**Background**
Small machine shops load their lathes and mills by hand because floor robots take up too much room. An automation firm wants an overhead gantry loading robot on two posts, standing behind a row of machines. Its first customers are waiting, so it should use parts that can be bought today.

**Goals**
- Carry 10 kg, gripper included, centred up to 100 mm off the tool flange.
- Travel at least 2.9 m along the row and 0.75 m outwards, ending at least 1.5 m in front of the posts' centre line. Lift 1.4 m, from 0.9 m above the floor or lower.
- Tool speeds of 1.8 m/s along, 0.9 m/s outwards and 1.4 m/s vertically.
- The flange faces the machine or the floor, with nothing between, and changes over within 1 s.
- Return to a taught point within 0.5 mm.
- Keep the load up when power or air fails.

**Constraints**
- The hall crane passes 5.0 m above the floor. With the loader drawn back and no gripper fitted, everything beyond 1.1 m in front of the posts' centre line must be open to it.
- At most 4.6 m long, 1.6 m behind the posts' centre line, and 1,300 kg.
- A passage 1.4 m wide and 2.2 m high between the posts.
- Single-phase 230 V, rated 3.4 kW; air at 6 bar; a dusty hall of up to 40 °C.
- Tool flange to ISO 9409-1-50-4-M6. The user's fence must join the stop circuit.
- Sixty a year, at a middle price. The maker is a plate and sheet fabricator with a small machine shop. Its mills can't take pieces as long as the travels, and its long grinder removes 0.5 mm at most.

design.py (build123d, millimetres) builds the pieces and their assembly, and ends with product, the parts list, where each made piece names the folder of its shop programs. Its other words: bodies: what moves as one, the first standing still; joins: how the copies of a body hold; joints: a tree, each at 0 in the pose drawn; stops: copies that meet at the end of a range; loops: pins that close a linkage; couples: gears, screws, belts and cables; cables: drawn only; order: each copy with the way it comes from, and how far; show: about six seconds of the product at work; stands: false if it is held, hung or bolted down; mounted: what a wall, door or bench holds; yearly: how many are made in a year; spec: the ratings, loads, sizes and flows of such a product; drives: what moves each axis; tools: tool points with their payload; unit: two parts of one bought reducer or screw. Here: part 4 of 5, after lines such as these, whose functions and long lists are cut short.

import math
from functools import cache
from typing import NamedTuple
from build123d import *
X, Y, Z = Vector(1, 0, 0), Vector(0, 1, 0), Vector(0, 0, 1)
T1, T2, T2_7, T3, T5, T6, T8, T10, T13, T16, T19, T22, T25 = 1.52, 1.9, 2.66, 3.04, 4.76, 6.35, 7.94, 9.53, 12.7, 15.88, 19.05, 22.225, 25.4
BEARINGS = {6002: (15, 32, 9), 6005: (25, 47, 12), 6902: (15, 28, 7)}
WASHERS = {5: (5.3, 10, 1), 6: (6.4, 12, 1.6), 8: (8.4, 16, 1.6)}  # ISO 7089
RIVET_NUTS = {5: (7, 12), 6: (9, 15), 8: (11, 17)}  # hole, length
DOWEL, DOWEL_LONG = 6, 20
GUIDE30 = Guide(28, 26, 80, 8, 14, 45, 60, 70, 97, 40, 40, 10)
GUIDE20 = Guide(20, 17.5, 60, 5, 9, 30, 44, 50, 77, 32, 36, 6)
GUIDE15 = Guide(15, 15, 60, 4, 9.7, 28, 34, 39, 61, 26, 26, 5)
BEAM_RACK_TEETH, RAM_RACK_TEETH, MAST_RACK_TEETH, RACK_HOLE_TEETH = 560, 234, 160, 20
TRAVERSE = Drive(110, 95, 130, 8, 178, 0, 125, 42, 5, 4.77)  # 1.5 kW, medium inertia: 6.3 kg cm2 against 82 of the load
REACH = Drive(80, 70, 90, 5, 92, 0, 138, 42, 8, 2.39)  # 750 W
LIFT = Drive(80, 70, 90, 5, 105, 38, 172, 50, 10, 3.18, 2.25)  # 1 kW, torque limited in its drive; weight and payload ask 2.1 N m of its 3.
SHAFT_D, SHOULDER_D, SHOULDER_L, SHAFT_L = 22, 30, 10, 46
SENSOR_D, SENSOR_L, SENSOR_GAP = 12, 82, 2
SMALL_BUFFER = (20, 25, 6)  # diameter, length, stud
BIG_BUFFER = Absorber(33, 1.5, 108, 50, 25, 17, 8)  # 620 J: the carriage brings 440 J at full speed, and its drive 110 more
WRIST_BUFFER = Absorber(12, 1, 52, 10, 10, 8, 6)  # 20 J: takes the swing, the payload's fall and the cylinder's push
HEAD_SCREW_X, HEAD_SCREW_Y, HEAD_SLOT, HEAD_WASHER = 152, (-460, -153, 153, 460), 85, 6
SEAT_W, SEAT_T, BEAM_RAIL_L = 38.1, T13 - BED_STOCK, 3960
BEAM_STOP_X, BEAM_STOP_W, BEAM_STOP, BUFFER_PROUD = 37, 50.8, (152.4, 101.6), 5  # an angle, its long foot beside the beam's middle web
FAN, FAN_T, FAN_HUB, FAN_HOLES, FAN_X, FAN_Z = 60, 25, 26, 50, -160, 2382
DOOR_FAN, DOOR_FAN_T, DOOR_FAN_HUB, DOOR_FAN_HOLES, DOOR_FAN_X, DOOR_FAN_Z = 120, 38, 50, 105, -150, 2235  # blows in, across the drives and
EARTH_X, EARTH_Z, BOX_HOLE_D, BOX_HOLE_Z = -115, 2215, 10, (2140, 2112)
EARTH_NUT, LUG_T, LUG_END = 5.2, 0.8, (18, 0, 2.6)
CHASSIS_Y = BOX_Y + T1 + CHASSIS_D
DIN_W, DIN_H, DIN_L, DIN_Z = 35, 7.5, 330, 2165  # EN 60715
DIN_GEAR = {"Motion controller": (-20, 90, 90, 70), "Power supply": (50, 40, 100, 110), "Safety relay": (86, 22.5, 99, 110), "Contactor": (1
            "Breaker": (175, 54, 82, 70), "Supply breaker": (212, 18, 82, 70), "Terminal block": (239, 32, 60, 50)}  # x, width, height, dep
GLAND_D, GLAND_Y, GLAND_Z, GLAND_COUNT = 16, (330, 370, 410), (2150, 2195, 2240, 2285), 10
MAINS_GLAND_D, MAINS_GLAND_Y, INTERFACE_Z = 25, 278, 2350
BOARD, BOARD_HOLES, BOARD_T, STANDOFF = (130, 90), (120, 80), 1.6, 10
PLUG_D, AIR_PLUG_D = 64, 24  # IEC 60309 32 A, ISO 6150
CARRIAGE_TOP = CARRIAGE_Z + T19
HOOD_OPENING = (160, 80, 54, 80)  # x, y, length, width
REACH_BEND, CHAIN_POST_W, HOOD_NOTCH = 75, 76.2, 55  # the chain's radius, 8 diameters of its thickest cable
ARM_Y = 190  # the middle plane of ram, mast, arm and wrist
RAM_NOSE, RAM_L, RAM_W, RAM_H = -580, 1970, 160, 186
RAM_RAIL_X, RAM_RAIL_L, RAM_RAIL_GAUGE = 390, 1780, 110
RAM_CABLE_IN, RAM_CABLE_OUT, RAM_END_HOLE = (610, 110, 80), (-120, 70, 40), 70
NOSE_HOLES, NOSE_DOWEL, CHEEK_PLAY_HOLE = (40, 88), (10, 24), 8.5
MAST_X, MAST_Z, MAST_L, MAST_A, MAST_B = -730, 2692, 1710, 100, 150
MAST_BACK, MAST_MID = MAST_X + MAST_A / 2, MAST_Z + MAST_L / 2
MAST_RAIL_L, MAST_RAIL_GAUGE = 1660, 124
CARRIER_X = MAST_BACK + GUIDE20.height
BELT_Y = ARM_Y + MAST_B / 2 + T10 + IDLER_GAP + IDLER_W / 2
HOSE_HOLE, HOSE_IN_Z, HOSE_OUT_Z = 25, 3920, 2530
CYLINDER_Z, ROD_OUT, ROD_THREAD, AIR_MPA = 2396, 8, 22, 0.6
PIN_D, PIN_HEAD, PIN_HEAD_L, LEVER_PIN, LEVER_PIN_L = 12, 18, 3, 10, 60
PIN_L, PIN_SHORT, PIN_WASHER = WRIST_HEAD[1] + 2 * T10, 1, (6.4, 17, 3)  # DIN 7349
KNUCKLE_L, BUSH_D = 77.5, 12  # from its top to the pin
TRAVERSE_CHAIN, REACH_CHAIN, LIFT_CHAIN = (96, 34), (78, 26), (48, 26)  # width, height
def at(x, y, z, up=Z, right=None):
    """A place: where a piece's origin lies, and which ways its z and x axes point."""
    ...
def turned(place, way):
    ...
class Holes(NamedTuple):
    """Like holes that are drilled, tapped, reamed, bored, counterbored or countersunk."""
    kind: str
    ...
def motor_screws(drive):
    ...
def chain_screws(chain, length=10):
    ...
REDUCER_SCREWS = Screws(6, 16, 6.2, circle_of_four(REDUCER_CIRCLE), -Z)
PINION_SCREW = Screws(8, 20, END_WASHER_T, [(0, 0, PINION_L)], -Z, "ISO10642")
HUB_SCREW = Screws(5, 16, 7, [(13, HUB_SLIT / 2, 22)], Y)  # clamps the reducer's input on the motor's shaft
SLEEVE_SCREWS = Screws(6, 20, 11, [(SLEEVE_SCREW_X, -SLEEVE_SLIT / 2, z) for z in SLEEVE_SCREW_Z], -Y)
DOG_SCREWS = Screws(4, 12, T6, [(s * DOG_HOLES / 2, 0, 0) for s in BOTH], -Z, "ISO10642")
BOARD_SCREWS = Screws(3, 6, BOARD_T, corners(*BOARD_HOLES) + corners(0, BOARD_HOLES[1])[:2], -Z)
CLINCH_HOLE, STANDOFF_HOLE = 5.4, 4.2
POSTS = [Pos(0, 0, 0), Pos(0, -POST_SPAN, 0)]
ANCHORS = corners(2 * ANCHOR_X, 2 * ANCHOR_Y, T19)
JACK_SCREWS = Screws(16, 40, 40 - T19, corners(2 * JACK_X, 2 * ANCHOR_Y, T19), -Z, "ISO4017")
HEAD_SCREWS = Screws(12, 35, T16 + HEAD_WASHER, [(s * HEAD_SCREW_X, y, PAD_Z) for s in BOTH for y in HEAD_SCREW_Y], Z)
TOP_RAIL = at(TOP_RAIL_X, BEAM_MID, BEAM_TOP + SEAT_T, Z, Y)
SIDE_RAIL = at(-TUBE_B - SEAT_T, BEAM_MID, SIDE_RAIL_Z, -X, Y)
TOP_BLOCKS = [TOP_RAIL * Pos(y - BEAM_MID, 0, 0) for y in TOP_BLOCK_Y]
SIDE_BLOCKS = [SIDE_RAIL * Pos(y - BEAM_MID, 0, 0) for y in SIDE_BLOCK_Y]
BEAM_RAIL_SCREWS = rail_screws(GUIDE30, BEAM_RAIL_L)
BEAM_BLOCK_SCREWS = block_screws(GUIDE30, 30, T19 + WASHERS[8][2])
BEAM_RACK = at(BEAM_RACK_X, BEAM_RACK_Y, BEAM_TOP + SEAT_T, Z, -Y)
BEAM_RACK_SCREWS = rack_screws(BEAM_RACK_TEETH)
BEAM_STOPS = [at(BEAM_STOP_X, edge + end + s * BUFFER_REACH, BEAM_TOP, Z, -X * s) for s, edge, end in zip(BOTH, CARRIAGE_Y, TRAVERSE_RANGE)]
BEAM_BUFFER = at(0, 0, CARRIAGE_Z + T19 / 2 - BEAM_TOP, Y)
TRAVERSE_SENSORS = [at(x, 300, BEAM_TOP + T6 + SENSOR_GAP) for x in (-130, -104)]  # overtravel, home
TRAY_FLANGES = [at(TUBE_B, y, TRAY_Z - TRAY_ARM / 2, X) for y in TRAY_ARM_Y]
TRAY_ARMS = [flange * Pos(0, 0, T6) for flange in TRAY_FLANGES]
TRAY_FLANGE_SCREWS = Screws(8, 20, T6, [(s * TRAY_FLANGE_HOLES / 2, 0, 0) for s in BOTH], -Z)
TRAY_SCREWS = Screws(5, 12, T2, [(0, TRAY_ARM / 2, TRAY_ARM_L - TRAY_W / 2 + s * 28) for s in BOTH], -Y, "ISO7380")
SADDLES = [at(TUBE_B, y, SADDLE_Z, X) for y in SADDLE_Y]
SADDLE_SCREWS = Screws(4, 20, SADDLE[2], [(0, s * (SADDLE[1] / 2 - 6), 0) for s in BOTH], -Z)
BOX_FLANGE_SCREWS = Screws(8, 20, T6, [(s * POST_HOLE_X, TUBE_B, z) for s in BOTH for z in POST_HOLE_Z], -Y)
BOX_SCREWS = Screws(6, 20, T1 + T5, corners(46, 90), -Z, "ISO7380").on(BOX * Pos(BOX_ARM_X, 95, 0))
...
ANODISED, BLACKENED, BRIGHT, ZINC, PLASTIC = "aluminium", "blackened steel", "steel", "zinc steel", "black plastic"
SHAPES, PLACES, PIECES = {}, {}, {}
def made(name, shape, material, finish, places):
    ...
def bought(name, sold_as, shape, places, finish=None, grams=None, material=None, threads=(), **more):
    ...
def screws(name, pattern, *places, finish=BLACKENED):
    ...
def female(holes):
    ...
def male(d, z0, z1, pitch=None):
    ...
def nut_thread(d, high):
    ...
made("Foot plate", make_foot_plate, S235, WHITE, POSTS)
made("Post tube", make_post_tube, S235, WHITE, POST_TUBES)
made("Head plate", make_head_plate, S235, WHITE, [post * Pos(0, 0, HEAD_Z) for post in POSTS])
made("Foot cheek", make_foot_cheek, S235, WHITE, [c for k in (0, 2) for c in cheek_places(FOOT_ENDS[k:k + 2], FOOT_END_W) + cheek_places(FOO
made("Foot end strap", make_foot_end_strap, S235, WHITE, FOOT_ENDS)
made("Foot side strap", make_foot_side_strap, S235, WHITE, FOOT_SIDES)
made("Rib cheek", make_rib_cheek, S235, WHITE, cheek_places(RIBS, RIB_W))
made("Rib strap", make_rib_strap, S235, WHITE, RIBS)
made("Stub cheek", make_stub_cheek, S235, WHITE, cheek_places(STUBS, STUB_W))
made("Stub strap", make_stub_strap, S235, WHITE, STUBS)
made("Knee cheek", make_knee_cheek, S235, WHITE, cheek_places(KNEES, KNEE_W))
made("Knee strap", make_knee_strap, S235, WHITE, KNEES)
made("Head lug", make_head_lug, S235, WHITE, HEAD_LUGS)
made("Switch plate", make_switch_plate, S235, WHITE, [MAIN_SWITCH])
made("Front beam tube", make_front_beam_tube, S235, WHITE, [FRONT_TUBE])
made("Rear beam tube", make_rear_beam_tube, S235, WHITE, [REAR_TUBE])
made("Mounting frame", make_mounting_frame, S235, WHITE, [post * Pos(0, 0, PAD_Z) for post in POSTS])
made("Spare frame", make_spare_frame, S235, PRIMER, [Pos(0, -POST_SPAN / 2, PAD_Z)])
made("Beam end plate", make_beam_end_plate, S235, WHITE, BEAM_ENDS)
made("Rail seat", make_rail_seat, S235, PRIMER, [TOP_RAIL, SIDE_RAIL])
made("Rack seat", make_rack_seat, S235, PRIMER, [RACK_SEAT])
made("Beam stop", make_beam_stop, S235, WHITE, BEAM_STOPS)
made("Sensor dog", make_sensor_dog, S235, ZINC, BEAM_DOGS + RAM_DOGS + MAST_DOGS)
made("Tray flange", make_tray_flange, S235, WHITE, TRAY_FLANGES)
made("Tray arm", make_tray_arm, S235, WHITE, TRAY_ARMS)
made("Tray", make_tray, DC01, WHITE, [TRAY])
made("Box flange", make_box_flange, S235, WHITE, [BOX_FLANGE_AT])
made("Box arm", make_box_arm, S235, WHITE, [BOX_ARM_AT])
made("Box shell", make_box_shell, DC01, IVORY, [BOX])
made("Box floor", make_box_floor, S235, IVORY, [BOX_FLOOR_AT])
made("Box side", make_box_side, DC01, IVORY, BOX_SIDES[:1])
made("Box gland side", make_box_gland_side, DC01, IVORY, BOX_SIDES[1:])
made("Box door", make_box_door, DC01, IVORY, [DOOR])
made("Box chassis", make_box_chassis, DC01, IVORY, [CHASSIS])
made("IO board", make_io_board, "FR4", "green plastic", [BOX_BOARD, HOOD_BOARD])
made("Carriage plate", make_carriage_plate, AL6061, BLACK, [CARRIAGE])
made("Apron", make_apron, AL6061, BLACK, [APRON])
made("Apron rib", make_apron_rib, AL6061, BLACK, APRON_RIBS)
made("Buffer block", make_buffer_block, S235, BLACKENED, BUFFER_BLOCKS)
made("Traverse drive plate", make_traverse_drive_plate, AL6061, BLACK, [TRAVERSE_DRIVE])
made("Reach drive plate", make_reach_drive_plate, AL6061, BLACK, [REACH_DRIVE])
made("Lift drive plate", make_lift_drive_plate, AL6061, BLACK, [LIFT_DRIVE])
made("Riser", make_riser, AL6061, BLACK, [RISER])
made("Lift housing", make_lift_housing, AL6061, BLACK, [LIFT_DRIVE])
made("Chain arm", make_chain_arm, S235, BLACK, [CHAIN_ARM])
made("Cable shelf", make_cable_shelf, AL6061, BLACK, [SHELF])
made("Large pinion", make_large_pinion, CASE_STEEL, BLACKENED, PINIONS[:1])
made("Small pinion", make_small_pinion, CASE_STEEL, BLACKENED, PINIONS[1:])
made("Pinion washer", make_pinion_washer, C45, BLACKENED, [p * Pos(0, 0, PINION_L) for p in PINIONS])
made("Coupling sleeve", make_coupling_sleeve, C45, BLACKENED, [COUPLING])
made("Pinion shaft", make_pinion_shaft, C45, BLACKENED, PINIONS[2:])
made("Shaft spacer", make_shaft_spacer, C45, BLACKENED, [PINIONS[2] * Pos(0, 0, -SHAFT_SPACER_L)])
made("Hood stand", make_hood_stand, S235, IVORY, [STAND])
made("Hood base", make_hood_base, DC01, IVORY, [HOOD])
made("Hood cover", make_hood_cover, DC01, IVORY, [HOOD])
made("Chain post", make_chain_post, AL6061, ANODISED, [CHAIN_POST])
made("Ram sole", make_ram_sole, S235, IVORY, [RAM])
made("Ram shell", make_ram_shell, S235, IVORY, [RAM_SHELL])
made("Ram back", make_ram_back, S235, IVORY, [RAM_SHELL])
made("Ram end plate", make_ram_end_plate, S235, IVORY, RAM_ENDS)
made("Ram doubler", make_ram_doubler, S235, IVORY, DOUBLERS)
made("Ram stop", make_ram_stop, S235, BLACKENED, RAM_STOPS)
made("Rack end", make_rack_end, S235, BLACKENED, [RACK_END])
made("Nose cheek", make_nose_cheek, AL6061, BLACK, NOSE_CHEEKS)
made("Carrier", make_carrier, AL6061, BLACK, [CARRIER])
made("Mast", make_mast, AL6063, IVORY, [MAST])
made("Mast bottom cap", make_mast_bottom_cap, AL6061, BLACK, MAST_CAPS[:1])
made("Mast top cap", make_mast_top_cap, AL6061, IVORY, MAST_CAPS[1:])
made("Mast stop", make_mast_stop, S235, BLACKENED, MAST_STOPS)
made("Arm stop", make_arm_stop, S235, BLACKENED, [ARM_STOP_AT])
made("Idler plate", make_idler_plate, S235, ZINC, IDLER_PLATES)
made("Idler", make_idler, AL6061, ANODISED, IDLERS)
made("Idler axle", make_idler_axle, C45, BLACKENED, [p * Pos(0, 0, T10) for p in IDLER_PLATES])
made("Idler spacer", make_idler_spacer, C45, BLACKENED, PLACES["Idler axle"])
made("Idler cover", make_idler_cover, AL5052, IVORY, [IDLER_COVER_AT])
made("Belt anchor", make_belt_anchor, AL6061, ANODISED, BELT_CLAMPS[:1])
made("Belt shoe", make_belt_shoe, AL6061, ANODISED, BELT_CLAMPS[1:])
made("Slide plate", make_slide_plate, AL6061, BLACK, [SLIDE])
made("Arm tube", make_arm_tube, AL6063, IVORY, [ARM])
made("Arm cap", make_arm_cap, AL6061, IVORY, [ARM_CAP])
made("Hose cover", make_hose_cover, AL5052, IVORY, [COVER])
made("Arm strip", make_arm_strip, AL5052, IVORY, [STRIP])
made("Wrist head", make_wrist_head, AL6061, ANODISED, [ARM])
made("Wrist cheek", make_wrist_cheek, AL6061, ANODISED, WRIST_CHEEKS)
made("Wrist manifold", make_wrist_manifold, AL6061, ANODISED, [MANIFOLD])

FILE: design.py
made("Stop bridge", make_stop_bridge, AL6061, BLACK, [BRIDGE])
made("Flip block", make_flip_block, AL6061, ANODISED, [WRIST])
made("Tool plate", make_tool_plate, AL6061, ANODISED, [TOOL])
made("Knuckle", make_knuckle, S235, ZINC, [LEVER])
made("Wrist pin", make_wrist_pin, C45, BLACKENED, PINS)
made("Wrist spacer", make_wrist_spacer, C45, BLACKENED, WRIST_SIDES)

for name, holes in (("Carriage plate", CARRIAGE_PLATE_HOLES), ("Carrier", CARRIER_HOLES), ("Knuckle", KNUCKLE_HOLES), ("Beam stop", BEAM_STOP_HOLES), ("Stop bridge", BRIDGE_HOLES)):
    PIECES[name]["threads"] = female([h for h in holes if h.fine])

HARD = "bearing steel 100Cr6"
bought("Beam rail", "linear guide rail HGR30 x 3960", lambda: make_rail(GUIDE30, BEAM_RAIL_L), [TOP_RAIL, SIDE_RAIL], BRIGHT, 17700, HARD)
bought("Ram rail", "linear guide rail HGR20 x 1780", lambda: make_rail(GUIDE20, RAM_RAIL_L), RAM_RAILS, BRIGHT, 3930, HARD)
bought("Mast rail", "linear guide rail HGR20 x 1660", lambda: make_rail(GUIDE20, MAST_RAIL_L), MAST_RAILS, BRIGHT, 3670, HARD)
bought("Arm rail", "linear guide rail HGR15 x 1660", lambda: make_rail(GUIDE15, MAST_RAIL_L), [ARM_RAIL], BRIGHT, 2410, HARD)
for size, guide, grams, places in ((30, GUIDE30, 880, TOP_BLOCKS + SIDE_BLOCKS), (20, GUIDE20, 300, RAM_BLOCKS + MAST_BLOCKS), (15, GUIDE15, 180, ARM_BLOCKS)):
    bought(f"Guide block {size}", f"linear ball bearing guide block HGH{size}CA", lambda guide=guide: make_guide_block(guide), places, BRIGHT, grams, HARD, female(block_threads(guide)))
for name, teeth, place in (("Beam rack", BEAM_RACK_TEETH, BEAM_RACK), ("Ram rack", RAM_RACK_TEETH, RAM_RACK), ("Mast rack", MAST_RACK_TEETH, MAST_RACK)):
    bought(name, f"hardened ground rack, module 2, 24 x 24, {teeth} teeth", lambda teeth=teeth: make_rack(teeth), [place], BLACKENED, 25 * teeth, C45)
for k, (axis, drive, rating, grams, rotor_grams) in enumerate((("Traverse", TRAVERSE, "1.5 kW, medium inertia", 4000, 1900), ("Reach", REACH, "750 W", 1700, 600),
                                                               ("Lift", LIFT, "1 kW with 24 V brake 3.8 N m", 2000, 750))):
    gear, motor = f"planetary reducer, size 90, {drive.ratio}:1", f"AC servo motor 230 V {rating}, {drive.torque} N m at {drive.rpm} rpm, 17-bit absolute encoder"
    bought(f"{axis} reducer", gear, lambda drive=drive: make_reducer_case(drive), [DRIVES[k]], ANODISED, 20 * drive.reducer_l, threads=female(reducer_threads(drive)))
    bought(f"{axis} reducer output", gear, make_reducer_output, [SHAFTS[k]], BRIGHT, 750, threads=female(OUTPUT_THREAD))
    bought(f"{axis} reducer input", gear, lambda drive=drive: make_reducer_input(drive), [INPUTS[k]], BRIGHT, 350, threads=female(HUB_THREAD))
    bought(f"{axis} stator", motor, lambda drive=drive: make_motor_stator(drive), [MOTORS[k]], "#141416 paint", grams)
    bought(f"{axis} rotor", motor, lambda drive=drive: make_motor_rotor(drive), [MOTORS[k]], BRIGHT, rotor_grams)
    bought(f"{axis} encoder", motor, lambda drive=drive: make_motor_encoder(drive), [MOTORS[k]], PLASTIC, 120)
bought("Lift brake", motor, lambda: make_motor_brake(LIFT), MOTORS[2:], "#141416 paint", 700)
bought("Long key", "parallel key DIN 6885 A 6 x 6 x 28", lambda: make_key(LONG_KEY), [*[s * Pos(0, 0, SHOULDER_L + KEY_Z) for s in SHAFTS], PINIONS[2] * Pos(0, 0, KEY_Z)], BRIGHT, 8, C45)
bought("Short key", "parallel key DIN 6885 A 6 x 6 x 20", lambda: make_key(SHORT_KEY), [PINIONS[2] * Pos(0, 0, SHORT_KEY_Z)], BRIGHT, 5, C45)
for use, number, places in (("Lift", 6005, [LIFT_DRIVE * Pos(0, 0, LIFT_BEARING_Z)]), ("Idler", 6002, IDLER_BEARINGS), ("Wrist", 6902, [s * Pos(0, 0, -BEARINGS[6902][2]) for s in WRIST_SIDES])):
    bought(f"{use} bearing inner ring", f"BEARING {number}", lambda number=number: make_bearing_ring(number, False), places)
    bought(f"{use} bearing outer ring", f"BEARING {number}", lambda number=number: make_bearing_ring(number, True), places)
bought("Circlip", "circlip DIN 472 32 x 1.2", make_circlip, [p * Pos(0, 0, CIRCLIP_Z) for p in IDLERS], BLACKENED, 2, "spring steel", flexible=True)
bought("Pin washer", "heavy washer DIN 7349 6.4 x 17 x 3", lambda: make_ring(*PIN_WASHER), PIN_SCREW.washers(PIN_WASHER[2], *PINS), BLACKENED, 4.6, S235)
bought("Belt", "timing belt 25 AT5, polyurethane with steel cord", make_belt, [at(MAST_X, BELT_Y, MAST_MID, Y)], "black rubber", 290, "TPU")
bought("Belt clamp", "toothed clamp plate for belt 25 AT5", make_belt_clamp, BELT_CLAMPS, ANODISED, 40, AL6061)
bought("Large buffer", "hydraulic safety shock absorber M33 x 1.5, stroke 50, 620 J", lambda: make_absorber(BIG_BUFFER, BIG_BUFFER.stroke),
       [s * BEAM_BUFFER * Pos(0, 0, BUFFER_PROUD) for s in BEAM_STOPS], BLACKENED, 600, threads=male(BIG_BUFFER.d, 0, -BIG_BUFFER.body_l, BIG_BUFFER.pitch))
bought("Buffer nut", "lock nut M33 x 1.5", lambda: make_nut(BIG_BUFFER.d, BIG_BUFFER.nut_l), [s * BEAM_BUFFER * at(0, 0, -T19, -Z) for s in BEAM_STOPS], BLACKENED, 38, C45, nut_thread(BIG_BUFFER.d, BIG_BUFFER.nut_l))
bought("Small buffer", "polyurethane buffer 20 x 25, M6 stud", lambda: make_buffer(*SMALL_BUFFER),
       [*[b * RAM_BUFFER for b in BUFFER_BLOCKS], *[s * MAST_BUFFER for s in MAST_STOPS], ARM_STOP_AT * ARM_BUFFER], "black rubber", 14, threads=male(6, 0, -9))
bought("Wrist absorber", "hydraulic shock absorber M12 x 1 with side-load head, stroke 10, 20 J", lambda: make_absorber(WRIST_BUFFER, 0),
       [p * Pos(0, 0, -WRIST_BUFFER.head_l) for p in WRIST_BUFFERS], BLACKENED, 35, threads=male(WRIST_BUFFER.d, 0, -WRIST_BUFFER.body_l, WRIST_BUFFER.pitch))
bought("Absorber nut", "ISO4035 M12x1", lambda: make_nut(WRIST_BUFFER.d, WRIST_BUFFER.nut_l), ABSORBER_NUTS)
bought("Grease nipple", "funnel grease nipple DIN 3405 M6", make_nipple, [NIPPLE], ZINC, 2, threads=male(6, 0, -5))
bought("Proximity sensor", "inductive proximity sensor M12 x 1, 24 V PNP, 4 mm", make_sensor, TRAVERSE_SENSORS + REACH_SENSORS + LIFT_SENSORS, "chrome", 35, threads=male(SENSOR_D, SENSOR_L - 6, 0, 1))
bought("Sensor nut", "ISO4035 M12x1", lambda: make_nut(12, 6), [*[Pos(s.position.X, s.position.Y, CARRIAGE_TOP) for s in TRAVERSE_SENSORS],
       *[at(s.position.X, s.position.Y, CARRIAGE_TOP) for s in REACH_SENSORS], *[at(CARRIER_X + T19, s.position.Y, s.position.Z, X) for s in LIFT_SENSORS]])
AIR_CYLINDER = "pneumatic compact cylinder ISO 21287, bore 50, stroke 55, with swivel flange"
bought("Cylinder barrel", AIR_CYLINDER, make_cylinder_barrel, [CYLINDER_AT], "#e8e8ea paint", 780, threads=female(CYLINDER_THREADS))
bought("Cylinder rod", AIR_CYLINDER, make_cylinder_rod, [ROD_END], "chrome", 180, threads=male(12, 0, -ROD_THREAD, 1.25))
bought("Rod nut", "ISO4035 M12x1.25", lambda: make_nut(12, 6), [LEVER * Pos(0, 0, KNUCKLE_L)])
bought("Reed switch", "reed switch 24 V with slot clip", make_reed_switch, REEDS, PLASTIC, 3)
bought("Knuckle bush", "plain bearing bush 10 x 12 x 19, bronze with PTFE", lambda: make_ring(LEVER_PIN + 0.04, BUSH_D, 19), [LEVER * at(0, -9.5, 0, Y)], "bronze", 6, "phosphor bronze")
bought("Lever pin", "ISO2338 10x60", lambda: make_dowel(LEVER_PIN, LEVER_PIN_L), [LEVER * at(0, -LEVER_PIN_L / 2, 0, Y)])
bought("Dowel", "ISO2338 6x20", lambda: make_dowel(DOWEL, DOWEL_LONG), [*[at(*p) * Pos(0, 0, -DOWEL_LONG / 2) for p in APRON_DOWELS],
       at(*CHEEK_DOWEL, -X) * Pos(0, 0, -DOWEL_LONG / 2), *[TOOL * Pos(x, y, -14) for x, y, _ in TOOL_DOWELS]])
bought("Nose dowel", "ISO2338 10x24", lambda: make_dowel(*NOSE_DOWEL), [doubler * at(x, y, T10, -Z) for doubler in DOUBLERS for x, y, _ in NOSE_DOWELS])
bought("Air elbow", "push-in swivel elbow M5 for 6 mm tube, shut while no tube is in", make_elbow,
       [MANIFOLD * p * Rot(0, 0, turn) for p, turn in zip(INLETS + OUTLETS, (118, 133, 90, 90))], PLASTIC, 6, threads=male(5, 0, -4))
bought("Throttle elbow", "meter-out throttle elbow G1/8 for 6 mm tube", lambda: make_elbow(PORT_D, 5.5, 13),
       [CYLINDER_AT * p * Rot(0, 0, turn) for p, turn in zip(CYLINDER_PORTS, (30, 20))], PLASTIC, 14, threads=male(PORT_D, 0, -5.5, PORT_PITCH))
bought("Stop nut", "ISO4032 M8", lambda: make_nut(8, 6.8), STOP_NUTS)
bought("Tool socket", "M12 socket box, 4 poles, for two gripper sensors", make_tool_socket, [TOOL_SOCKET_AT], PLASTIC, 18)
bought("Anchor", "floor anchor M20 with nut and washer", make_anchor, [post * Pos(*p) for post in POSTS for p in ANCHORS], ZINC, 210, "bolt steel 23MnB4")
bought("Head washer", "heavy washer DIN 7349 13 x 30 x 6", lambda: make_ring(13, 30, HEAD_WASHER), HEAD_SCREWS.washers(HEAD_WASHER, *POSTS), ZINC, 27, S235)
bought("Beam block washer", "ISO7089 M8", lambda: make_ring(*WASHERS[8]), BEAM_BLOCK_SCREWS.washers(WASHERS[8][2], *TOP_BLOCKS, *SIDE_BLOCKS), BLACKENED)
bought("Ram block washer", "ISO7089 M5", lambda: make_ring(*WASHERS[5]), RAM_BLOCK_SCREWS.washers(WASHERS[5][2]), BLACKENED)
bought("Nose washer", "ISO7089 M8", lambda: make_ring(*WASHERS[8]), NOSE_SCREWS.washers(WASHERS[8][2], *DOUBLERS), BLACKENED)
bought("Cheek washer", "ISO7089 M6", lambda: make_ring(*WASHERS[6]), CHEEK_SCREWS.washers(WASHERS[6][2], *NOSE_CHEEKS), BLACKENED)
for axis, chain, places, radius, length in (("Traverse", TRAVERSE_CHAIN, TRAVERSE_CHAIN_ENDS, 95, 2000), ("Reach", REACH_CHAIN, REACH_CHAIN_ENDS, REACH_BEND, 740),
                                            ("Lift", LIFT_CHAIN, LIFT_CHAIN_ENDS, 70, 1250)):
    bought(f"{axis} chain end", f"energy chain {chain[0]} x {chain[1]}, radius {radius}, {length} long: end bracket with strain relief", lambda chain=chain: make_chain_end(chain), places, PLASTIC, 35, "PA6-GF30")
    screws(f"{axis} chain screw", chain_screws(chain), *places)
for use, (x, long, wide) in (("inlet", RAM_CABLE_IN), ("outlet", RAM_CABLE_OUT)):
    bought(f"Ram {use} grommet", f"edge grommet {long} x {wide}", lambda size=(long, wide): make_edge_grommet(*size, T2_7), [Pos(x, ARM_Y, RAM_TOP)], "black rubber", 8, "rubber")
bought("Hood grommet", "edge grommet 54 x 80", lambda: make_edge_grommet(*HOOD_OPENING[2:], T1), [HOOD * Pos(*HOOD_OPENING[:2], T1)], "black rubber", 6, "rubber")

for use, size, grams, places in (("Lead", (LEAD_HOLE_D, 11, T1), 1, [LEAD_HOLE]), ("Box", (BOX_HOLE_D, 5, T1), 0.5, BOX_HOLES), ("Arm", (HOSE_HOLE, 21.5, T5), 2, HOSE_HOLES),
                                 ("Nose", (RAM_END_HOLE, 64, T2_7), 5, [RAM_SHELL * at(0, 0, (RAM_H - T2_7) / 2, -X)])):
    bought(f"{use} grommet", f"cable grommet for a {size[0]} hole", lambda size=size: make_grommet(*size), places, "black rubber", grams, "rubber")
bought("Cable saddle", "cable saddle for nine cables", make_saddle, SADDLES, PLASTIC, 14, "PA6")
bought("Shelf saddle", "cable saddle for nine cables", make_saddle, [SHELF_SADDLE], PLASTIC, 14, "PA6")
bought("Mains plug", "plug IEC 60309 230 V 32 A, 2P+E", lambda: make_plug(PLUG_D), [MAINS_PLUG], "#2a56a8 plastic", 210)
bought("Air plug", "quick coupling plug ISO 6150 for 8 mm tube", lambda: make_plug(AIR_PLUG_D), [AIR_PLUG], "chrome", 70)
bought("Valve block", "valve manifold, four solenoids 24 V 1 W: 5/3 with closed centre (wrist), 5/2 bistable with check valve (gripper), pressure switch",
       make_valve_block, [VALVE_BLOCK], ANODISED, 520, threads=female(VALVE_SCREWS.tapped(11)))
bought("Lubricator", "automatic grease lubricator 120 cm3", make_lubricator, [LUBRICATOR], "#c9b46a plastic", 380)
bought("Air regulator", "air filter-regulator G1/4 with gauge", make_regulator, [REGULATOR], "#2c2e30 plastic", 380, threads=female(REGULATOR_SCREWS.tapped(11)))
bought("Dump valve", "lockable soft-start and dump valve G1/4, solenoid 24 V 2 W", make_dump_valve, [DUMP_VALVE], "#2c2e30 plastic", 300, threads=female(REGULATOR_SCREWS.tapped(11)))
bought("Main switch", "enclosed two-pole main switch 230 V 32 A, padlockable handle, with two cable glands", make_main_switch, [MAIN_SWITCH], "#d8d8d4 plastic", 420)
bought("Relay block", "relay module, eight relays with 24 V coils and potential-free contacts 6 A", make_relay_block, [RELAY_BLOCK], "green plastic", 160)
bought("Servo drive", "servo drive 230 V 1.5 kW, 20 A peak, with safe torque off, stop and overtravel inputs, speed limit by position, dynamic brake and 40 W inner resistor", make_amplifier, AMPLIFIERS, "#3a3d42 plastic", 1500)
bought("Braking resistor", "braking resistor 50 ohm 150 W with thermal cut-out", make_resistor, RESISTORS, ANODISED, 260)
bought("DIN rail", "top-hat rail EN 60715 35 x 7.5 x 330", make_din_rail, [DIN_RAIL], ZINC, 110, DC01)
for name, sold_as, finish, grams in (("Motion controller", "three-axis motion controller 24 V", "#4a4f57 plastic", 350), ("Power supply", "power supply 230 V to 24 V 5 A", ANODISED, 600),
                                     ("Safety relay", "two-channel safety relay 24 V, two instant and two off-delayed contacts (0.5 s)", "#e0b81e plastic", 230),
                                     ("Contactor", "contactor 32 A, coil 24 V", "#d8d8d4 plastic", 380), ("Breaker", "three circuit breakers 1P+N C16 on a busbar", "#d8d8d4 plastic", 360),
                                     ("Supply breaker", "circuit breaker 1P+N C2", "#d8d8d4 plastic", 120), ("Terminal block", "terminal block 6 mm2, 4 ways, with earth", "grey plastic", 80)):
    bought(name, f"{sold_as}, DIN rail clip", lambda name=name: make_din_unit(*DIN_GEAR[name][1:]), [at(DIN_GEAR[name][0], CHASSIS_Y, DIN_Z, Y, -X)], finish, grams)
bought("Fan", "fan 60 x 25, 24 V 2 W", lambda: make_fan(FAN, FAN_T, FAN_HUB, FAN_SCREWS), [FAN_AT], PLASTIC, 65, threads=female(FAN_SCREWS.tapped(FAN_T)))
bought("Door fan", "fan 120 x 38, 24 V 6 W, 170 m3/h, 70 Pa, with blade terminals", lambda: make_fan(DOOR_FAN, DOOR_FAN_T, DOOR_FAN_HUB, FILTER_SCREWS), [DOOR_FAN_AT], PLASTIC, 260,
       threads=female(FILTER_SCREWS.tapped(DOOR_FAN_T)))
bought("Inlet filter", "finger guard 120 with filter mat G2", make_inlet_filter, [FILTER_AT], PLASTIC, 50, "ABS")
bought("Gland", "GLAND M16", lambda: make_gland(GLAND_D), GLANDS)
bought("Mains gland", "cable gland M25 x 1.5 for 11 to 17 mm", lambda: make_gland(MAINS_GLAND_D), [MAINS_GLAND], PLASTIC, 18, "PA6", male(MAINS_GLAND_D, 0, -8, 1.5))
bought("Interface socket", "round panel socket M25 x 1.5, 26 poles, for the machine and the fence", make_interface_socket, [INTERFACE], "chrome", 45, threads=male(MAINS_GLAND_D, 0, -14, 1.5))
bought("Panel nut", "lock nut M25 x 1.5", lambda: make_nut(MAINS_GLAND_D, 6), [p * at(0, 0, -T1, -Z) for p in (MAINS_GLAND, INTERFACE)], "chrome", 20, "brass C360", nut_thread(MAINS_GLAND_D, 6))
bought("Gland nut", "ISO4035 M16x1.5", lambda: make_nut(16, 8), [g * at(0, 0, -T1, -Z) for g in GLANDS])
bought("Earth nut", "ISO4032 M6", lambda: make_nut(6, EARTH_NUT), [stud * Pos(0, 0, z) for stud, lugs in zip(EARTH_STUDS, (3, 1)) for z in (0, EARTH_NUT + lugs * LUG_T)])
bought("Earth lug", "ring terminal M6, 4 mm2", lambda: make_lug(6), EARTH_LUGS, ZINC, 1.5, "copper")
bought("Bond lug", "ring terminal M4, 4 mm2", lambda: make_lug(4), BONDS, ZINC, 1.5, "copper")
PENDANT_UNIT = "teach pendant 24 V with emergency stop button, three-position enabling switch, key switch for teaching and magnet holder"
bought("Pendant", PENDANT_UNIT, make_pendant, [PENDANT], "#55595f plastic", 1100)
bought("Stop button", PENDANT_UNIT, make_stop_button, [PENDANT * Pos(45, 92, 50)], "#c0281e plastic", 40)
bought("Standoff", "STANDOFF M3x10", lambda: make_ring(3, STANDOFF_HOLE, STANDOFF), [b * Pos(*p) for b in PLACES["IO board"] for p in BOARD_SCREWS.back(-STANDOFF)])
bought("Door nut", "CLINCH M4", make_clinch_nut, [n for edge in DOOR_EDGES for n in DOOR_SCREWS.on(edge).nuts(T1)])
bought("Hood nut", "CLINCH M4", make_clinch_nut, [n for end in HOOD_ENDS for n in HOOD_COVER_SCREWS.on(end).nuts(T1)])
bought("Chassis nut", "CLINCH M4", make_clinch_nut, GEAR_SCREWS.on(*AMPLIFIERS, *RESISTORS).nuts(T2_7) + DIN_SCREWS.on(DIN_RAIL).nuts(T2_7))
for use, pattern in (("Post", BOX_FLANGE_SCREWS), ("Beam", TRAY_FLANGE_SCREWS.on(*TRAY_FLANGES)), ("Box arm", BOX_SCREWS), ("Tray arm", TRAY_SCREWS.on(*TRAY_ARMS))):
    bought(f"{use} rivet nut", f"flush blind rivet nut M{pattern.d}", lambda d=pattern.d: make_ring(d, *RIVET_NUTS[d]), pattern.nuts(0), ZINC, pattern.d - 3, "cold-heading steel C10C",
           female([Holes("tapped", pattern.d, RIVET_NUTS[pattern.d][1], [(0, 0, 0)], Z)]))  # without the bulge behind the wall
bought("Tray nut", "CLINCH M4", make_clinch_nut, chain_screws(TRAVERSE_CHAIN).on(TRAVERSE_CHAIN_ENDS[0]).nuts(T2))
bought("Ram nut", "CLINCH M4", make_clinch_nut, chain_screws(REACH_CHAIN).on(REACH_CHAIN_ENDS[1]).nuts(T2_7))

# Screws on the carriage, ram, mast, arm and pinions go in with medium thread locker.
screws("Jack screw", JACK_SCREWS, *POSTS, finish=ZINC)
screws("Head screw", HEAD_SCREWS, *POSTS)
screws("Beam rail screw", BEAM_RAIL_SCREWS, TOP_RAIL, SIDE_RAIL)
screws("Beam rack screw", BEAM_RACK_SCREWS, BEAM_RACK)
screws("Dog screw", DOG_SCREWS, *PLACES["Sensor dog"])
screws("Tray flange screw", TRAY_FLANGE_SCREWS, *TRAY_FLANGES)
screws("Saddle screw", SADDLE_SCREWS, *SADDLES)
screws("Tray screw", TRAY_SCREWS, *TRAY_ARMS)
screws("Box flange screw", BOX_FLANGE_SCREWS)
screws("Box screw", BOX_SCREWS)
screws("Door screw", DOOR_SCREWS, *DOOR_EDGES)
screws("Fan screw", FAN_SCREWS, FAN_AT, finish=ZINC)
screws("Filter screw", FILTER_SCREWS, DOOR_FAN_AT, finish=ZINC)
screws("Earth screw", EARTH_SCREW, *EARTH_STUDS, finish=ZINC)
screws("Bond screw", BOND_SCREW, *BONDS, finish=ZINC)
screws("Gear screw", GEAR_SCREWS, *AMPLIFIERS, *RESISTORS)
screws("DIN rail screw", DIN_SCREWS, DIN_RAIL)
screws("Regulator screw", REGULATOR_SCREWS, REGULATOR, DUMP_VALVE)
screws("Switch screw", SWITCH_SCREWS, MAIN_SWITCH)
screws("Relay screw", RELAY_SCREWS, RELAY_BLOCK)
screws("Board screw", BOARD_SCREWS, *PLACES["IO board"])
screws("Beam block screw", BEAM_BLOCK_SCREWS, *TOP_BLOCKS, *SIDE_BLOCKS)
screws("Apron screw", APRON_SCREWS)
screws("Rib side screw", RIB_SIDE_SCREWS, *APRON_RIBS)
screws("Rib top screw", RIB_TOP_SCREWS, *APRON_RIBS)
screws("Ram block screw", RAM_BLOCK_SCREWS)
screws("Buffer block screw", BUFFER_BLOCK_SCREWS, *BUFFER_BLOCKS)
screws("Drive plate screw", TRAVERSE_PLATE_SCREWS, TRAVERSE_DRIVE)
screws("Riser screw", RISER_SCREWS, RISER)
screws("Housing screw", HOUSING_SCREWS, LIFT_DRIVE)
screws("Reducer screw", REDUCER_SCREWS, *DRIVES)
screws("Hub screw", HUB_SCREW, *INPUTS)
screws("Sleeve screw", SLEEVE_SCREWS, COUPLING)
screws("Pinion screw", PINION_SCREW, *PINIONS)
screws("Traverse motor screw", motor_screws(TRAVERSE), TRAVERSE_DRIVE)
screws("Reach motor screw", motor_screws(REACH), REACH_DRIVE)
screws("Lift motor screw", motor_screws(LIFT), LIFT_DRIVE)
screws("Chain arm screw", CHAIN_ARM_SCREWS, CHAIN_ARM)
screws("Shelf screw", SHELF_SCREWS)
screws("Shelf saddle screw", SADDLE_SCREWS, SHELF_SADDLE)
screws("Lubricator screw", LUBRICATOR_SCREWS, LUBRICATOR)
screws("Stand screw", STAND_SCREWS, STAND)
screws("Hood screw", HOOD_SCREWS)
screws("Hood cover screw", HOOD_COVER_SCREWS, *HOOD_ENDS)
screws("Valve screw", VALVE_SCREWS, VALVE_BLOCK)
screws("Chain post screw", CHAIN_POST_SCREWS, CHAIN_POST)
screws("Ram rail screw", RAM_RAIL_SCREWS, *RAM_RAILS, finish=ZINC)
screws("Ram rack screw", RAM_RACK_SCREWS)
screws("Rack end screw", RACK_END_SCREWS, RACK_END)
screws("Ram stop screw", RAM_STOP_SCREWS, *RAM_STOPS)
screws("Nose screw", NOSE_SCREWS, *DOUBLERS)
screws("Cheek screw", CHEEK_SCREWS, *NOSE_CHEEKS)
screws("Mast rail screw", MAST_RAIL_SCREWS, *MAST_RAILS)
screws("Mast block screw", MAST_BLOCK_SCREWS)
screws("Mast rack screw", MAST_RACK_SCREWS)
screws("Mast stop screw", MAST_STOP_SCREWS, *MAST_STOPS)
screws("Arm stop screw", ARM_STOP_SCREWS, ARM_STOP_AT)
screws("Front cap screw", CAP_SCREWS[0], MAST)
screws("Rear cap screw", CAP_SCREWS[1], MAST)
screws("Idler plate screw", IDLER_PLATE_SCREWS, *IDLER_PLATES)

screws("Tension screw", TENSION_SCREWS, *IDLER_PLATES)
screws("Axle screw", AXLE_SCREW, *IDLER_PLATES)
screws("Idler cover screw", IDLER_COVER_SCREWS, IDLER_COVER_AT)
screws("Belt anchor screw", ANCHOR_SCREWS, BELT_CLAMPS[0])
screws("Belt shoe screw", ARM_CLAMP_SCREWS, BELT_CLAMPS[1])
screws("Arm rail screw", ARM_RAIL_SCREWS, ARM_RAIL)
screws("Arm block screw", ARM_BLOCK_SCREWS)
screws("Arm screw", ARM_SCREWS)
screws("Strip screw", STRIP_SCREWS, STRIP)
screws("Tool plate screw", TOOL_SCREWS, TOOL)
screws("Wrist stop screw", WRIST_STOP, *WRIST_STOPS)
screws("Bridge screw", BRIDGE_SCREWS)
screws("Pin screw", PIN_SCREW, *PINS)
screws("Tool socket screw", TOOL_SOCKET_SCREWS, TOOL_SOCKET_AT)
for side in SPIGOT_SCREWS:
    screws("Spigot screw", side, ARM)
for side in (0, 1):
    screws("Hose cover screw", COVER_SCREWS[side], COVER, finish=ZINC)
    screws("Wrist cheek screw", WRIST_HEAD_SCREWS[side])
    screws("Wrist cheek screw", MANIFOLD_SCREWS[side])


def copies(name):
    piece = SHAPES[name]()
    return [place * piece for place in PLACES[name]]


if __name__ == "__main__":
    assembly = Compound(children=[
        *copies("Foot plate"),  # Foot plate
        *copies("Post tube"),  # Post tube
        *copies("Head plate"),  # Head plate
        *copies("Foot cheek"),  # Foot cheek
        *copies("Foot end strap"),  # Foot end strap
        *copies("Foot side strap"),  # Foot side strap
        *copies("Rib cheek"),  # Rib cheek
        *copies("Rib strap"),  # Rib strap
        *copies("Stub cheek"),  # Stub cheek
        *copies("Stub strap"),  # Stub strap
        *copies("Knee cheek"),  # Knee cheek
        *copies("Knee strap"),  # Knee strap
        *copies("Head lug"),  # Head lug
        *copies("Switch plate"),  # Switch plate
        *copies("Front beam tube"),  # Front beam tube
        *copies("Rear beam tube"),  # Rear beam tube
        *copies("Mounting frame"),  # Mounting frame
        *copies("Spare frame"),  # Spare frame
        *copies("Beam end plate"),  # Beam end plate
        *copies("Rail seat"),  # Rail seat
        *copies("Rack seat"),  # Rack seat
        *copies("Beam stop"),  # Beam stop
        *copies("Sensor dog"),  # Sensor dog
        *copies("Tray flange"),  # Tray flange
        *copies("Tray arm"),  # Tray arm
        *copies("Tray"),  # Tray
        *copies("Box flange"),  # Box flange
        *copies("Box arm"),  # Box arm
        *copies("Box shell"),  # Box shell
        *copies("Box floor"),  # Box floor
        *copies("Box side"),  # Box side
        *copies("Box gland side"),  # Box gland side
        *copies("Box door"),  # Box door
        *copies("Box chassis"),  # Box chassis
        *copies("IO board"),  # IO board
        *copies("Carriage plate"),  # Carriage plate
        *copies("Apron"),  # Apron
        *copies("Apron rib"),  # Apron rib
        *copies("Buffer block"),  # Buffer block
        *copies("Traverse drive plate"),  # Traverse drive plate
        *copies("Reach drive plate"),  # Reach drive plate
        *copies("Lift drive plate"),  # Lift drive plate
        *copies("Riser"),  # Riser
        *copies("Lift housing"),  # Lift housing
        *copies("Chain arm"),  # Chain arm
        *copies("Cable shelf"),  # Cable shelf
        *copies("Large pinion"),  # Large pinion
        *copies("Small pinion"),  # Small pinion
        *copies("Pinion washer"),  # Pinion washer
        *copies("Coupling sleeve"),  # Coupling sleeve
        *copies("Pinion shaft"),  # Pinion shaft
        *copies("Shaft spacer"),  # Shaft spacer
        *copies("Hood stand"),  # Hood stand
        *copies("Hood base"),  # Hood base
        *copies("Hood cover"),  # Hood cover
        *copies("Chain post"),  # Chain post
        *copies("Ram sole"),  # Ram sole
        *copies("Ram shell"),  # Ram shell
        *copies("Ram back"),  # Ram back
        *copies("Ram end plate"),  # Ram end plate
        *copies("Ram doubler"),  # Ram doubler
        *copies("Ram stop"),  # Ram stop
        *copies("Rack end"),  # Rack end
        *copies("Nose cheek"),  # Nose cheek
        *copies("Carrier"),  # Carrier
        *copies("Mast"),  # Mast
        *copies("Mast bottom cap"),  # Mast bottom cap
        *copies("Mast top cap"),  # Mast top cap
        *copies("Mast stop"),  # Mast stop
        *copies("Arm stop"),  # Arm stop
        *copies("Idler plate"),  # Idler plate
        *copies("Idler"),  # Idler
        *copies("Idler axle"),  # Idler axle
        *copies("Idler spacer"),  # Idler spacer
        *copies("Idler cover"),  # Idler cover
        *copies("Belt anchor"),  # Belt anchor
        *copies("Belt shoe"),  # Belt shoe
        *copies("Slide plate"),  # Slide plate
        *copies("Arm tube"),  # Arm tube
        *copies("Arm cap"),  # Arm cap
        *copies("Hose cover"),  # Hose cover
        *copies("Arm strip"),  # Arm strip
        *copies("Wrist head"),  # Wrist head
        *copies("Wrist cheek"),  # Wrist cheek
        *copies("Wrist manifold"),  # Wrist manifold
        *copies("Stop bridge"),  # Stop bridge
        *copies("Flip block"),  # Flip block
        *copies("Tool plate"),  # Tool plate
        *copies("Knuckle"),  # Knuckle
        *copies("Wrist pin"),  # Wrist pin
        *copies("Wrist spacer"),  # Wrist spacer
        *copies("Beam rail"),  # Beam rail
        *copies("Ram rail"),  # Ram rail
        *copies("Mast rail"),  # Mast rail
        *copies("Arm rail"),  # Arm rail
        *copies("Guide block 30"),  # Guide block 30
        *copies("Guide block 20"),  # Guide block 20
        *copies("Guide block 15"),  # Guide block 15
        *copies("Beam rack"),  # Beam rack
        *copies("Ram rack"),  # Ram rack
        *copies("Mast rack"),  # Mast rack
        *copies("Traverse reducer"),  # Traverse reducer
        *copies("Traverse reducer output"),  # Traverse reducer output
        *copies("Traverse reducer input"),  # Traverse reducer input
        *copies("Traverse stator"),  # Traverse stator
        *copies("Traverse rotor"),  # Traverse rotor
        *copies("Traverse encoder"),  # Traverse encoder
        *copies("Reach reducer"),  # Reach reducer
        *copies("Reach reducer output"),  # Reach reducer output
        *copies("Reach reducer input"),  # Reach reducer input
        *copies("Reach stator"),  # Reach stator
        *copies("Reach rotor"),  # Reach rotor
        *copies("Reach encoder"),  # Reach encoder
        *copies("Lift reducer"),  # Lift reducer
        *copies("Lift reducer output"),  # Lift reducer output
        *copies("Lift reducer input"),  # Lift reducer input
        *copies("Lift stator"),  # Lift stator
        *copies("Lift rotor"),  # Lift rotor
        *copies("Lift encoder"),  # Lift encoder
        *copies("Lift brake"),  # Lift brake
        *copies("Long key"),  # Long key
        *copies("Short key"),  # Short key
        *copies("Lift bearing inner ring"),  # Lift bearing inner ring
        *copies("Lift bearing outer ring"),  # Lift bearing outer ring
        *copies("Idler bearing inner ring"),  # Idler bearing inner ring
        *copies("Idler bearing outer ring"),  # Idler bearing outer ring
        *copies("Wrist bearing inner ring"),  # Wrist bearing inner ring
        *copies("Wrist bearing outer ring"),  # Wrist bearing outer ring
        *copies("Circlip"),  # Circlip
        *copies("Pin washer"),  # Pin washer
        *copies("Belt"),  # Belt
        *copies("Belt clamp"),  # Belt clamp
        *copies("Large buffer"),  # Large buffer
        *copies("Buffer nut"),  # Buffer nut
        *copies("Small buffer"),  # Small buffer
        *copies("Wrist absorber"),  # Wrist absorber
        *copies("Absorber nut"),  # Absorber nut
        *copies("Grease nipple"),  # Grease nipple
        *copies("Proximity sensor"),  # Proximity sensor
        *copies("Sensor nut"),  # Sensor nut
        *copies("Cylinder barrel"),  # Cylinder barrel
        *copies("Cylinder rod"),  # Cylinder rod
        *copies("Rod nut"),  # Rod nut
        *copies("Reed switch"),  # Reed switch
        *copies("Knuckle bush"),  # Knuckle bush
        *copies("Lever pin"),  # Lever pin
        *copies("Dowel"),  # Dowel
        *copies("Nose dowel"),  # Nose dowel
        *copies("Air elbow"),  # Air elbow
        *copies("Throttle elbow"),  # Throttle elbow
        *copies("Stop nut"),  # Stop nut
        *copies("Tool socket"),  # Tool socket
        *copies("Anchor"),  # Anchor
        *copies("Head washer"),  # Head washer
        *copies("Beam block washer"),  # Beam block washer
        *copies("Ram block washer"),  # Ram block washer
        *copies("Nose washer"),  # Nose washer
        *copies("Cheek washer"),  # Cheek washer
        *copies("Traverse chain end"),  # Traverse chain end
        *copies("Traverse chain screw"),  # Traverse chain screw
        *copies("Reach chain end"),  # Reach chain end
        *copies("Reach chain screw"),  # Reach chain screw
        *copies("Lift chain end"),  # Lift chain end
        *copies("Lift chain screw"),  # Lift chain screw
        *copies("Ram inlet grommet"),  # Ram inlet grommet
        *copies("Ram outlet grommet"),  # Ram outlet grommet
        *copies("Hood grommet"),  # Hood grommet
        *copies("Lead grommet"),  # Lead grommet
        *copies("Box grommet"),  # Box grommet
        *copies("Arm grommet"),  # Arm grommet
        *copies("Nose grommet"),  # Nose grommet
        *copies("Cable saddle"),  # Cable saddle
        *copies("Shelf saddle"),  # Shelf saddle
        *copies("Mains plug"),  # Mains plug
        *copies("Air plug"),  # Air plug
        *copies("Valve block"),  # Valve block
        *copies("Lubricator"),  # Lubricator
        *copies("Air regulator"),  # Air regulator
        *copies("Dump valve"),  # Dump valve
        *copies("Main switch"),  # Main switch
        *copies("Relay block"),  # Relay block
        *copies("Servo drive"),  # Servo drive
        *copies("Braking resistor"),  # Braking resistor
        *copies("DIN rail"),  # DIN rail
        *copies("Motion controller"),  # Motion controller
        *copies("Power supply"),  # Power supply
        *copies("Safety relay"),  # Safety relay
        *copies("Contactor"),  # Contactor
        *copies("Breaker"),  # Breaker
        *copies("Supply breaker"),  # Supply breaker
        *copies("Terminal block"),  # Terminal block
        *copies("Fan"),  # Fan
        *copies("Door fan"),  # Door fan
        *copies("Inlet filter"),  # Inlet filter
        *copies("Gland"),  # Gland
        *copies("Mains gland"),  # Mains gland
        *copies("Interface socket"),  # Interface socket
        *copies("Panel nut"),  # Panel nut
        *copies("Gland nut"),  # Gland nut
        *copies("Earth nut"),  # Earth nut
        *copies("Earth lug"),  # Earth lug
        *copies("Bond lug"),  # Bond lug
        *copies("Pendant"),  # Pendant
        *copies("Stop button"),  # Stop button
        *copies("Standoff"),  # Standoff
        *copies("Door nut"),  # Door nut
        *copies("Hood nut"),  # Hood nut
        *copies("Chassis nut"),  # Chassis nut
        *copies("Post rivet nut"),  # Post rivet nut
        *copies("Beam rivet nut"),  # Beam rivet nut
        *copies("Box arm rivet nut"),  # Box arm rivet nut
        *copies("Tray arm rivet nut"),  # Tray arm rivet nut
        *copies("Tray nut"),  # Tray nut
        *copies("Ram nut"),  # Ram nut
        *copies("Jack screw"),  # Jack screw
        *copies("Head screw"),  # Head screw
        *copies("Beam rail screw"),  # Beam rail screw
        *copies("Beam rack screw"),  # Beam rack screw
        *copies("Dog screw"),  # Dog screw
        *copies("Tray flange screw"),  # Tray flange screw
        *copies("Saddle screw"),  # Saddle screw
        *copies("Tray screw"),  # Tray screw
        *copies("Box flange screw"),  # Box flange screw
        *copies("Box screw"),  # Box screw
        *copies("Door screw"),  # Door screw
        *copies("Fan screw"),  # Fan screw
        *copies("Filter screw"),  # Filter screw
        *copies("Earth screw"),  # Earth screw
        *copies("Bond screw"),  # Bond screw
        *copies("Gear screw"),  # Gear screw
        *copies("DIN rail screw"),  # DIN rail screw
        *copies("Regulator screw"),  # Regulator screw
        *copies("Switch screw"),  # Switch screw
        *copies("Relay screw"),  # Relay screw
        *copies("Board screw"),  # Board screw
        *copies("Beam block screw"),  # Beam block screw
        *copies("Apron screw"),  # Apron screw
        *copies("Rib side screw"),  # Rib side screw
        *copies("Rib top screw"),  # Rib top screw
        *copies("Ram block screw"),  # Ram block screw
        *copies("Buffer block screw"),  # Buffer block screw
        *copies("Drive plate screw"),  # Drive plate screw
        *copies("Riser screw"),  # Riser screw
        *copies("Housing screw"),  # Housing screw
        *copies("Reducer screw"),  # Reducer screw
        *copies("Hub screw"),  # Hub screw
        *copies("Sleeve screw"),  # Sleeve screw
        *copies("Pinion screw"),  # Pinion screw
        *copies("Traverse motor screw"),  # Traverse motor screw
        *copies("Reach motor screw"),  # Reach motor screw
        *copies("Lift motor screw"),  # Lift motor screw
        *copies("Chain arm screw"),  # Chain arm screw
        *copies("Shelf screw"),  # Shelf screw
        *copies("Shelf saddle screw"),  # Shelf saddle screw
        *copies("Lubricator screw"),  # Lubricator screw
        *copies("Stand screw"),  # Stand screw
        *copies("Hood screw"),  # Hood screw
        *copies("Hood cover screw"),  # Hood cover screw
        *copies("Valve screw"),  # Valve screw
        *copies("Chain post screw"),  # Chain post screw
        *copies("Ram rail screw"),  # Ram rail screw
        *copies("Ram rack screw"),  # Ram rack screw
        *copies("Rack end screw"),  # Rack end screw
        *copies("Ram stop screw"),  # Ram stop screw
        *copies("Nose screw"),  # Nose screw
        *copies("Cheek screw"),  # Cheek screw
        *copies("Mast rail screw"),  # Mast rail screw
        *copies("Mast block screw"),  # Mast block screw
        *copies("Mast rack screw"),  # Mast rack screw
        *copies("Mast stop screw"),  # Mast stop screw
        *copies("Arm stop screw"),  # Arm stop screw
        *copies("Front cap screw"),  # Front cap screw
        *copies("Rear cap screw"),  # Rear cap screw
        *copies("Idler plate screw"),  # Idler plate screw
        *copies("Tension screw"),  # Tension screw
        *copies("Axle screw"),  # Axle screw
        *copies("Idler cover screw"),  # Idler cover screw
        *copies("Belt anchor screw"),  # Belt anchor screw
        *copies("Belt shoe screw"),  # Belt shoe screw
        *copies("Arm rail screw"),  # Arm rail screw
        *copies("Arm block screw"),  # Arm block screw
        *copies("Arm screw"),  # Arm screw
        *copies("Strip screw"),  # Strip screw
        *copies("Tool plate screw"),  # Tool plate screw
        *copies("Wrist stop screw"),  # Wrist stop screw
        *copies("Bridge screw"),  # Bridge screw
        *copies("Pin screw"),  # Pin screw
        *copies("Tool socket screw"),  # Tool socket screw
        *copies("Spigot screw"),  # Spigot screw
        *copies("Hose cover screw"),  # Hose cover screw
        *copies("Wrist cheek screw"),  # Wrist cheek screw
    ])


# ================================================================ Bodies, joins and order of assembly
def every(*pieces):
    return [f"{piece}-{k + 1}" for piece in pieces for k in range(len(PLACES[piece]))]


def share(k, of, *pieces):
    """The k-th of so many equal shares of each piece's copies."""
    return [name for piece in pieces for name in every(piece)[k * len(PLACES[piece]) // of:(k + 1) * len(PLACES[piece]) // of]]


def some(piece, *numbers):
    return [f"{piece}-{k}" for k in numbers]


def put(names, way=None, travel=40):
    names = [names] if isinstance(names, str) else names
    return [{"put": names, "from": tuple(way), "travel": travel} if way else {"put": names}]


def fit(names, travel=None, way=Z):
    """Steps that bring each copy in along an axis of its own; screws travel their length."""
    steps = {}
    for name in names:
        piece, _, k = name.rpartition("-")
        axis = tuple(round(v, 4) + 0.0 for v in turned(PLACES[piece][int(k) - 1], way))
        steps.setdefault((piece, axis), {"put": [], "from": axis, "travel": travel or float(PIECES[piece]["bought"].rpartition("x")[2]) + 12})["put"].append(name)
    return list(steps.values())


def group(name, *steps):
    return [{"group": name, "steps": sum(steps, [])}]


def joined(kind, these, those):
    """Each of these to its equal share of those."""
    these, those = (these, those) if len(these) >= len(those) else (those, these)
    return [[name, those[k * len(those) // len(these)], kind] for k, name in enumerate(these)]


def reducer(axis):
    return every(f"{axis} reducer", f"{axis} reducer output", f"{axis} reducer input")


def servo(axis):
    return every(f"{axis} stator", f"{axis} rotor", f"{axis} encoder", *["Lift brake"] * (axis == "Lift"))


AXES = ("Traverse", "Reach", "Lift")
PINION_NAMES = every("Large pinion", "Small pinion")
BODIES = {
    "frame": every("Foot plate"),
    "carriage": [*every("Carriage plate", "Apron", "Apron rib", "Buffer block", "Traverse drive plate", "Reach drive plate", "Riser", "Chain arm", "Hood stand", "Hood base", "Hood cover",
                        "Guide block 30", "Traverse reducer", "Traverse stator", "Traverse encoder", "Reach reducer", "Reach stator", "Reach encoder", "Hood grommet", "Lead grommet", "Valve block",
                        "Lubricator", "Hood nut", "Beam block washer", "Ram block washer", "Cable shelf", "Shelf screw", "Shelf saddle", "Shelf saddle screw",
                        "Beam block screw", "Apron screw", "Rib side screw", "Rib top screw", "Ram block screw", "Buffer block screw", "Drive plate screw",
                        "Riser screw", "Traverse motor screw", "Reach motor screw", "Chain arm screw", "Lubricator screw", "Stand screw", "Hood screw", "Hood cover screw", "Valve screw",
                        "Chain post", "Chain post screw"),
                 *share(0, 2, "Guide block 20", "Reach chain end", "Reach chain screw"), *some("Small buffer", 1, 2), *some("Dowel", 1, 2),
                 *share(1, 2, "IO board", "Standoff", "Board screw", "Traverse chain end", "Traverse chain screw"),
                 *[name for k in (0, 1) for name in share(k, 3, "Proximity sensor", "Sensor nut", "Reducer screw")]],
    "ram": [*every("Ram sole", "Ram shell", "Ram back", "Ram end plate", "Ram doubler", "Ram stop", "Ram rail", "Nose cheek", "Carrier", "Lift housing", "Lift drive plate", "Lift reducer", "Lift stator",
                   "Lift brake", "Lift encoder", "Lift bearing outer ring", "Belt anchor", "Nose grommet", "Ram inlet grommet", "Ram outlet grommet", "Ram nut", "Ram rail screw", "Ram rack screw",
                   "Ram stop screw", "Nose screw", "Cheek screw", "Mast block screw", "Housing screw", "Lift motor screw", "Belt anchor screw", "Rack end", "Rack end screw",
                   "Nose dowel", "Nose washer", "Cheek washer"),
            "Ram rack-1", *share(1, 2, "Guide block 20", "Reach chain end", "Reach chain screw"), *share(0, 2, "Belt clamp", "Lift chain end", "Lift chain screw"),
            "Dowel-3", *share(1, 3, "Sensor dog", "Dog screw"), *share(2, 3, "Proximity sensor", "Sensor nut", "Reducer screw")],

    "mast": [*every("Mast", "Mast bottom cap", "Mast top cap", "Mast stop", "Mast rail", "Arm rail", "Idler plate", "Idler axle", "Idler spacer", "Idler bearing inner ring", "Belt",
                    "Mast rail screw", "Arm rail screw", "Mast rack screw", "Mast stop screw", "Front cap screw", "Rear cap screw", "Idler plate screw", "Tension screw", "Axle screw", "Arm stop", "Arm stop screw",
                    "Idler cover", "Idler cover screw"),
             "Mast rack-1", *some("Small buffer", 3, 4, 5), *share(2, 3, "Sensor dog", "Dog screw")],
    "arm": [*every("Slide plate", "Guide block 15", "Belt shoe", "Arm tube", "Arm cap", "Arm grommet", "Hose cover", "Arm strip", "Wrist head", "Wrist cheek", "Wrist manifold", "Wrist pin", "Pin washer", "Pin screw",
                   "Wrist spacer", "Wrist bearing inner ring", "Stop nut", "Wrist stop screw", "Belt shoe screw", "Arm block screw", "Arm screw", "Strip screw", "Hose cover screw",
                   "Spigot screw", "Wrist cheek screw", "Air elbow", "Stop bridge", "Bridge screw", "Wrist absorber", "Absorber nut", "Tool socket", "Tool socket screw", "Grease nipple"),
            *share(1, 2, "Belt clamp", "Lift chain end", "Lift chain screw")],
    "flip": [*every("Flip block", "Tool plate", "Tool plate screw", "Lever pin", "Wrist bearing outer ring"), *some("Dowel", 4, 5)],
    "barrel": every("Cylinder barrel", "Reed switch", "Throttle elbow"),
    "rod": every("Cylinder rod", "Rod nut", "Knuckle", "Knuckle bush"),
    "lower idler": share(0, 2, "Idler", "Idler bearing outer ring", "Circlip"),
    "upper idler": share(1, 2, "Idler", "Idler bearing outer ring", "Circlip"),
    **{f"{axis.lower()} rotor": [*every(f"{axis} rotor", f"{axis} reducer input"), f"Hub screw-{k + 1}"] for k, axis in enumerate(AXES)},
    **{f"{axis.lower()} pinion": [PINION_NAMES[k], f"{axis} reducer output-1", f"Long key-{k + 1}", *share(k, 3, "Pinion washer", "Pinion screw")] for k, axis in enumerate(AXES)},
}
BODIES["lift pinion"] += ["Long key-4", *every("Coupling sleeve", "Sleeve screw", "Pinion shaft", "Short key", "Shaft spacer", "Lift bearing inner ring")]

FOOT_STRAPS = [name for k in (0, 1) for name in share(k, 2, "Foot end strap", "Foot side strap")]
BEAM_TUBES = every("Front beam tube", "Rear beam tube")
JOINS = [  # MAG on steel, TIG on thin sheet and aluminium: flare seams between the tubes, a butt seam on the ram's back, fillets elsewhere
    *joined("weld", some("Post tube", 1, 3), some("Post tube", 2, 4)),
    *[join for piece in ("Post tube", "Foot cheek", "Foot end strap", "Foot side strap") for join in joined("weld", every(piece), every("Foot plate"))],
    *[join for piece in ("Post tube", "Rib cheek", "Stub cheek", "Knee cheek", "Head lug") for join in joined("weld", every(piece), every("Head plate"))],
    *joined("weld", every("Foot cheek"), FOOT_STRAPS), *joined("weld", every("Foot cheek"), some("Post tube", 1, 1, 2, 2, 1, 2, 2, 1, 3, 3, 4, 4, 3, 4, 4, 3)),
    *[join for kind in ("Rib", "Stub", "Knee") for join in joined("weld", every(f"{kind} cheek"), every(f"{kind} strap"))],
    *joined("weld", every("Rib cheek"), every("Post tube")), *joined("weld", every("Stub cheek"), every("Post tube")), *joined("weld", every("Knee cheek"), every("Stub strap")),
    [*BEAM_TUBES, "weld"], *[[name, tube, "weld"] for name in every("Mounting frame", "Spare frame", "Beam end plate") for tube in BEAM_TUBES],
    *joined("weld", ["Rail seat-2", "Rack seat-1"], BEAM_TUBES[:1]), *joined("weld", ["Rail seat-1", *every("Beam stop")], BEAM_TUBES[1:]),
    *joined("weld", every("Tray arm"), every("Tray flange")), ["Box arm-1", "Box flange-1", "weld"], ["Switch plate-1", "Post tube-1", "weld"],
    *joined("weld", every("Box floor", "Box side", "Box gland side", "Box chassis"), ["Box shell-1"]),
    *joined("weld", every("Ram sole", "Ram back", "Ram end plate"), ["Ram shell-1"]), *joined("weld", every("Ram doubler"), every("Ram shell", "Ram back")),
    ["Ram back-1", "Ram sole-1", "weld"], ["Arm cap-1", "Arm tube-1", "weld"],
    *joined("press", every("Standoff"), ["Box shell-1", "Hood base-1"]), *joined("press", every("Door nut"), ["Box shell-1"]), *joined("press", every("Hood nut"), ["Hood base-1"]),
    *joined("crimp", every("Post rivet nut"), ["Post tube-1"]), *joined("crimp", every("Beam rivet nut"), BEAM_TUBES[1:]), *joined("crimp", every("Box arm rivet nut"), ["Box arm-1"]),
    *joined("crimp", every("Tray arm rivet nut"), every("Tray arm")), *joined("press", every("Chassis nut"), ["Box chassis-1"]),
    *joined("press", every("Tray nut"), ["Tray-1"]), *joined("press", every("Ram nut"), ["Ram shell-1"]),
    *joined("press", every("Dowel"), ["Apron-1", "Apron-1", "Nose cheek-2", "Flip block-1", "Flip block-1"]), *joined("press", every("Nose dowel"), every("Ram doubler")),
    *joined("press", every("Idler bearing outer ring"), every("Idler")), *joined("press", every("Wrist bearing outer ring", "Lever pin"), ["Flip block-1"]),
    ["Lift bearing inner ring-1", "Pinion shaft-1", "press"], ["Knuckle bush-1", "Knuckle-1", "press"], *joined("press", every("Wrist spacer"), every("Wrist bearing inner ring")),
    ["Coupling sleeve-1", "Pinion shaft-1", "clamp"], ["Coupling sleeve-1", "Lift reducer output-1", "clamp"],
    *[[f"{axis} reducer input-1", f"{axis} rotor-1", "clamp"] for axis in AXES],
    *joined("clamp", every(*DIN_GEAR), ["DIN rail-1"]), *joined("clamp", every("Reed switch"), ["Cylinder barrel-1"]), ["Pendant-1", "Post tube-1", "magnet"],  # the DIN gear snaps on by sprung clips
]
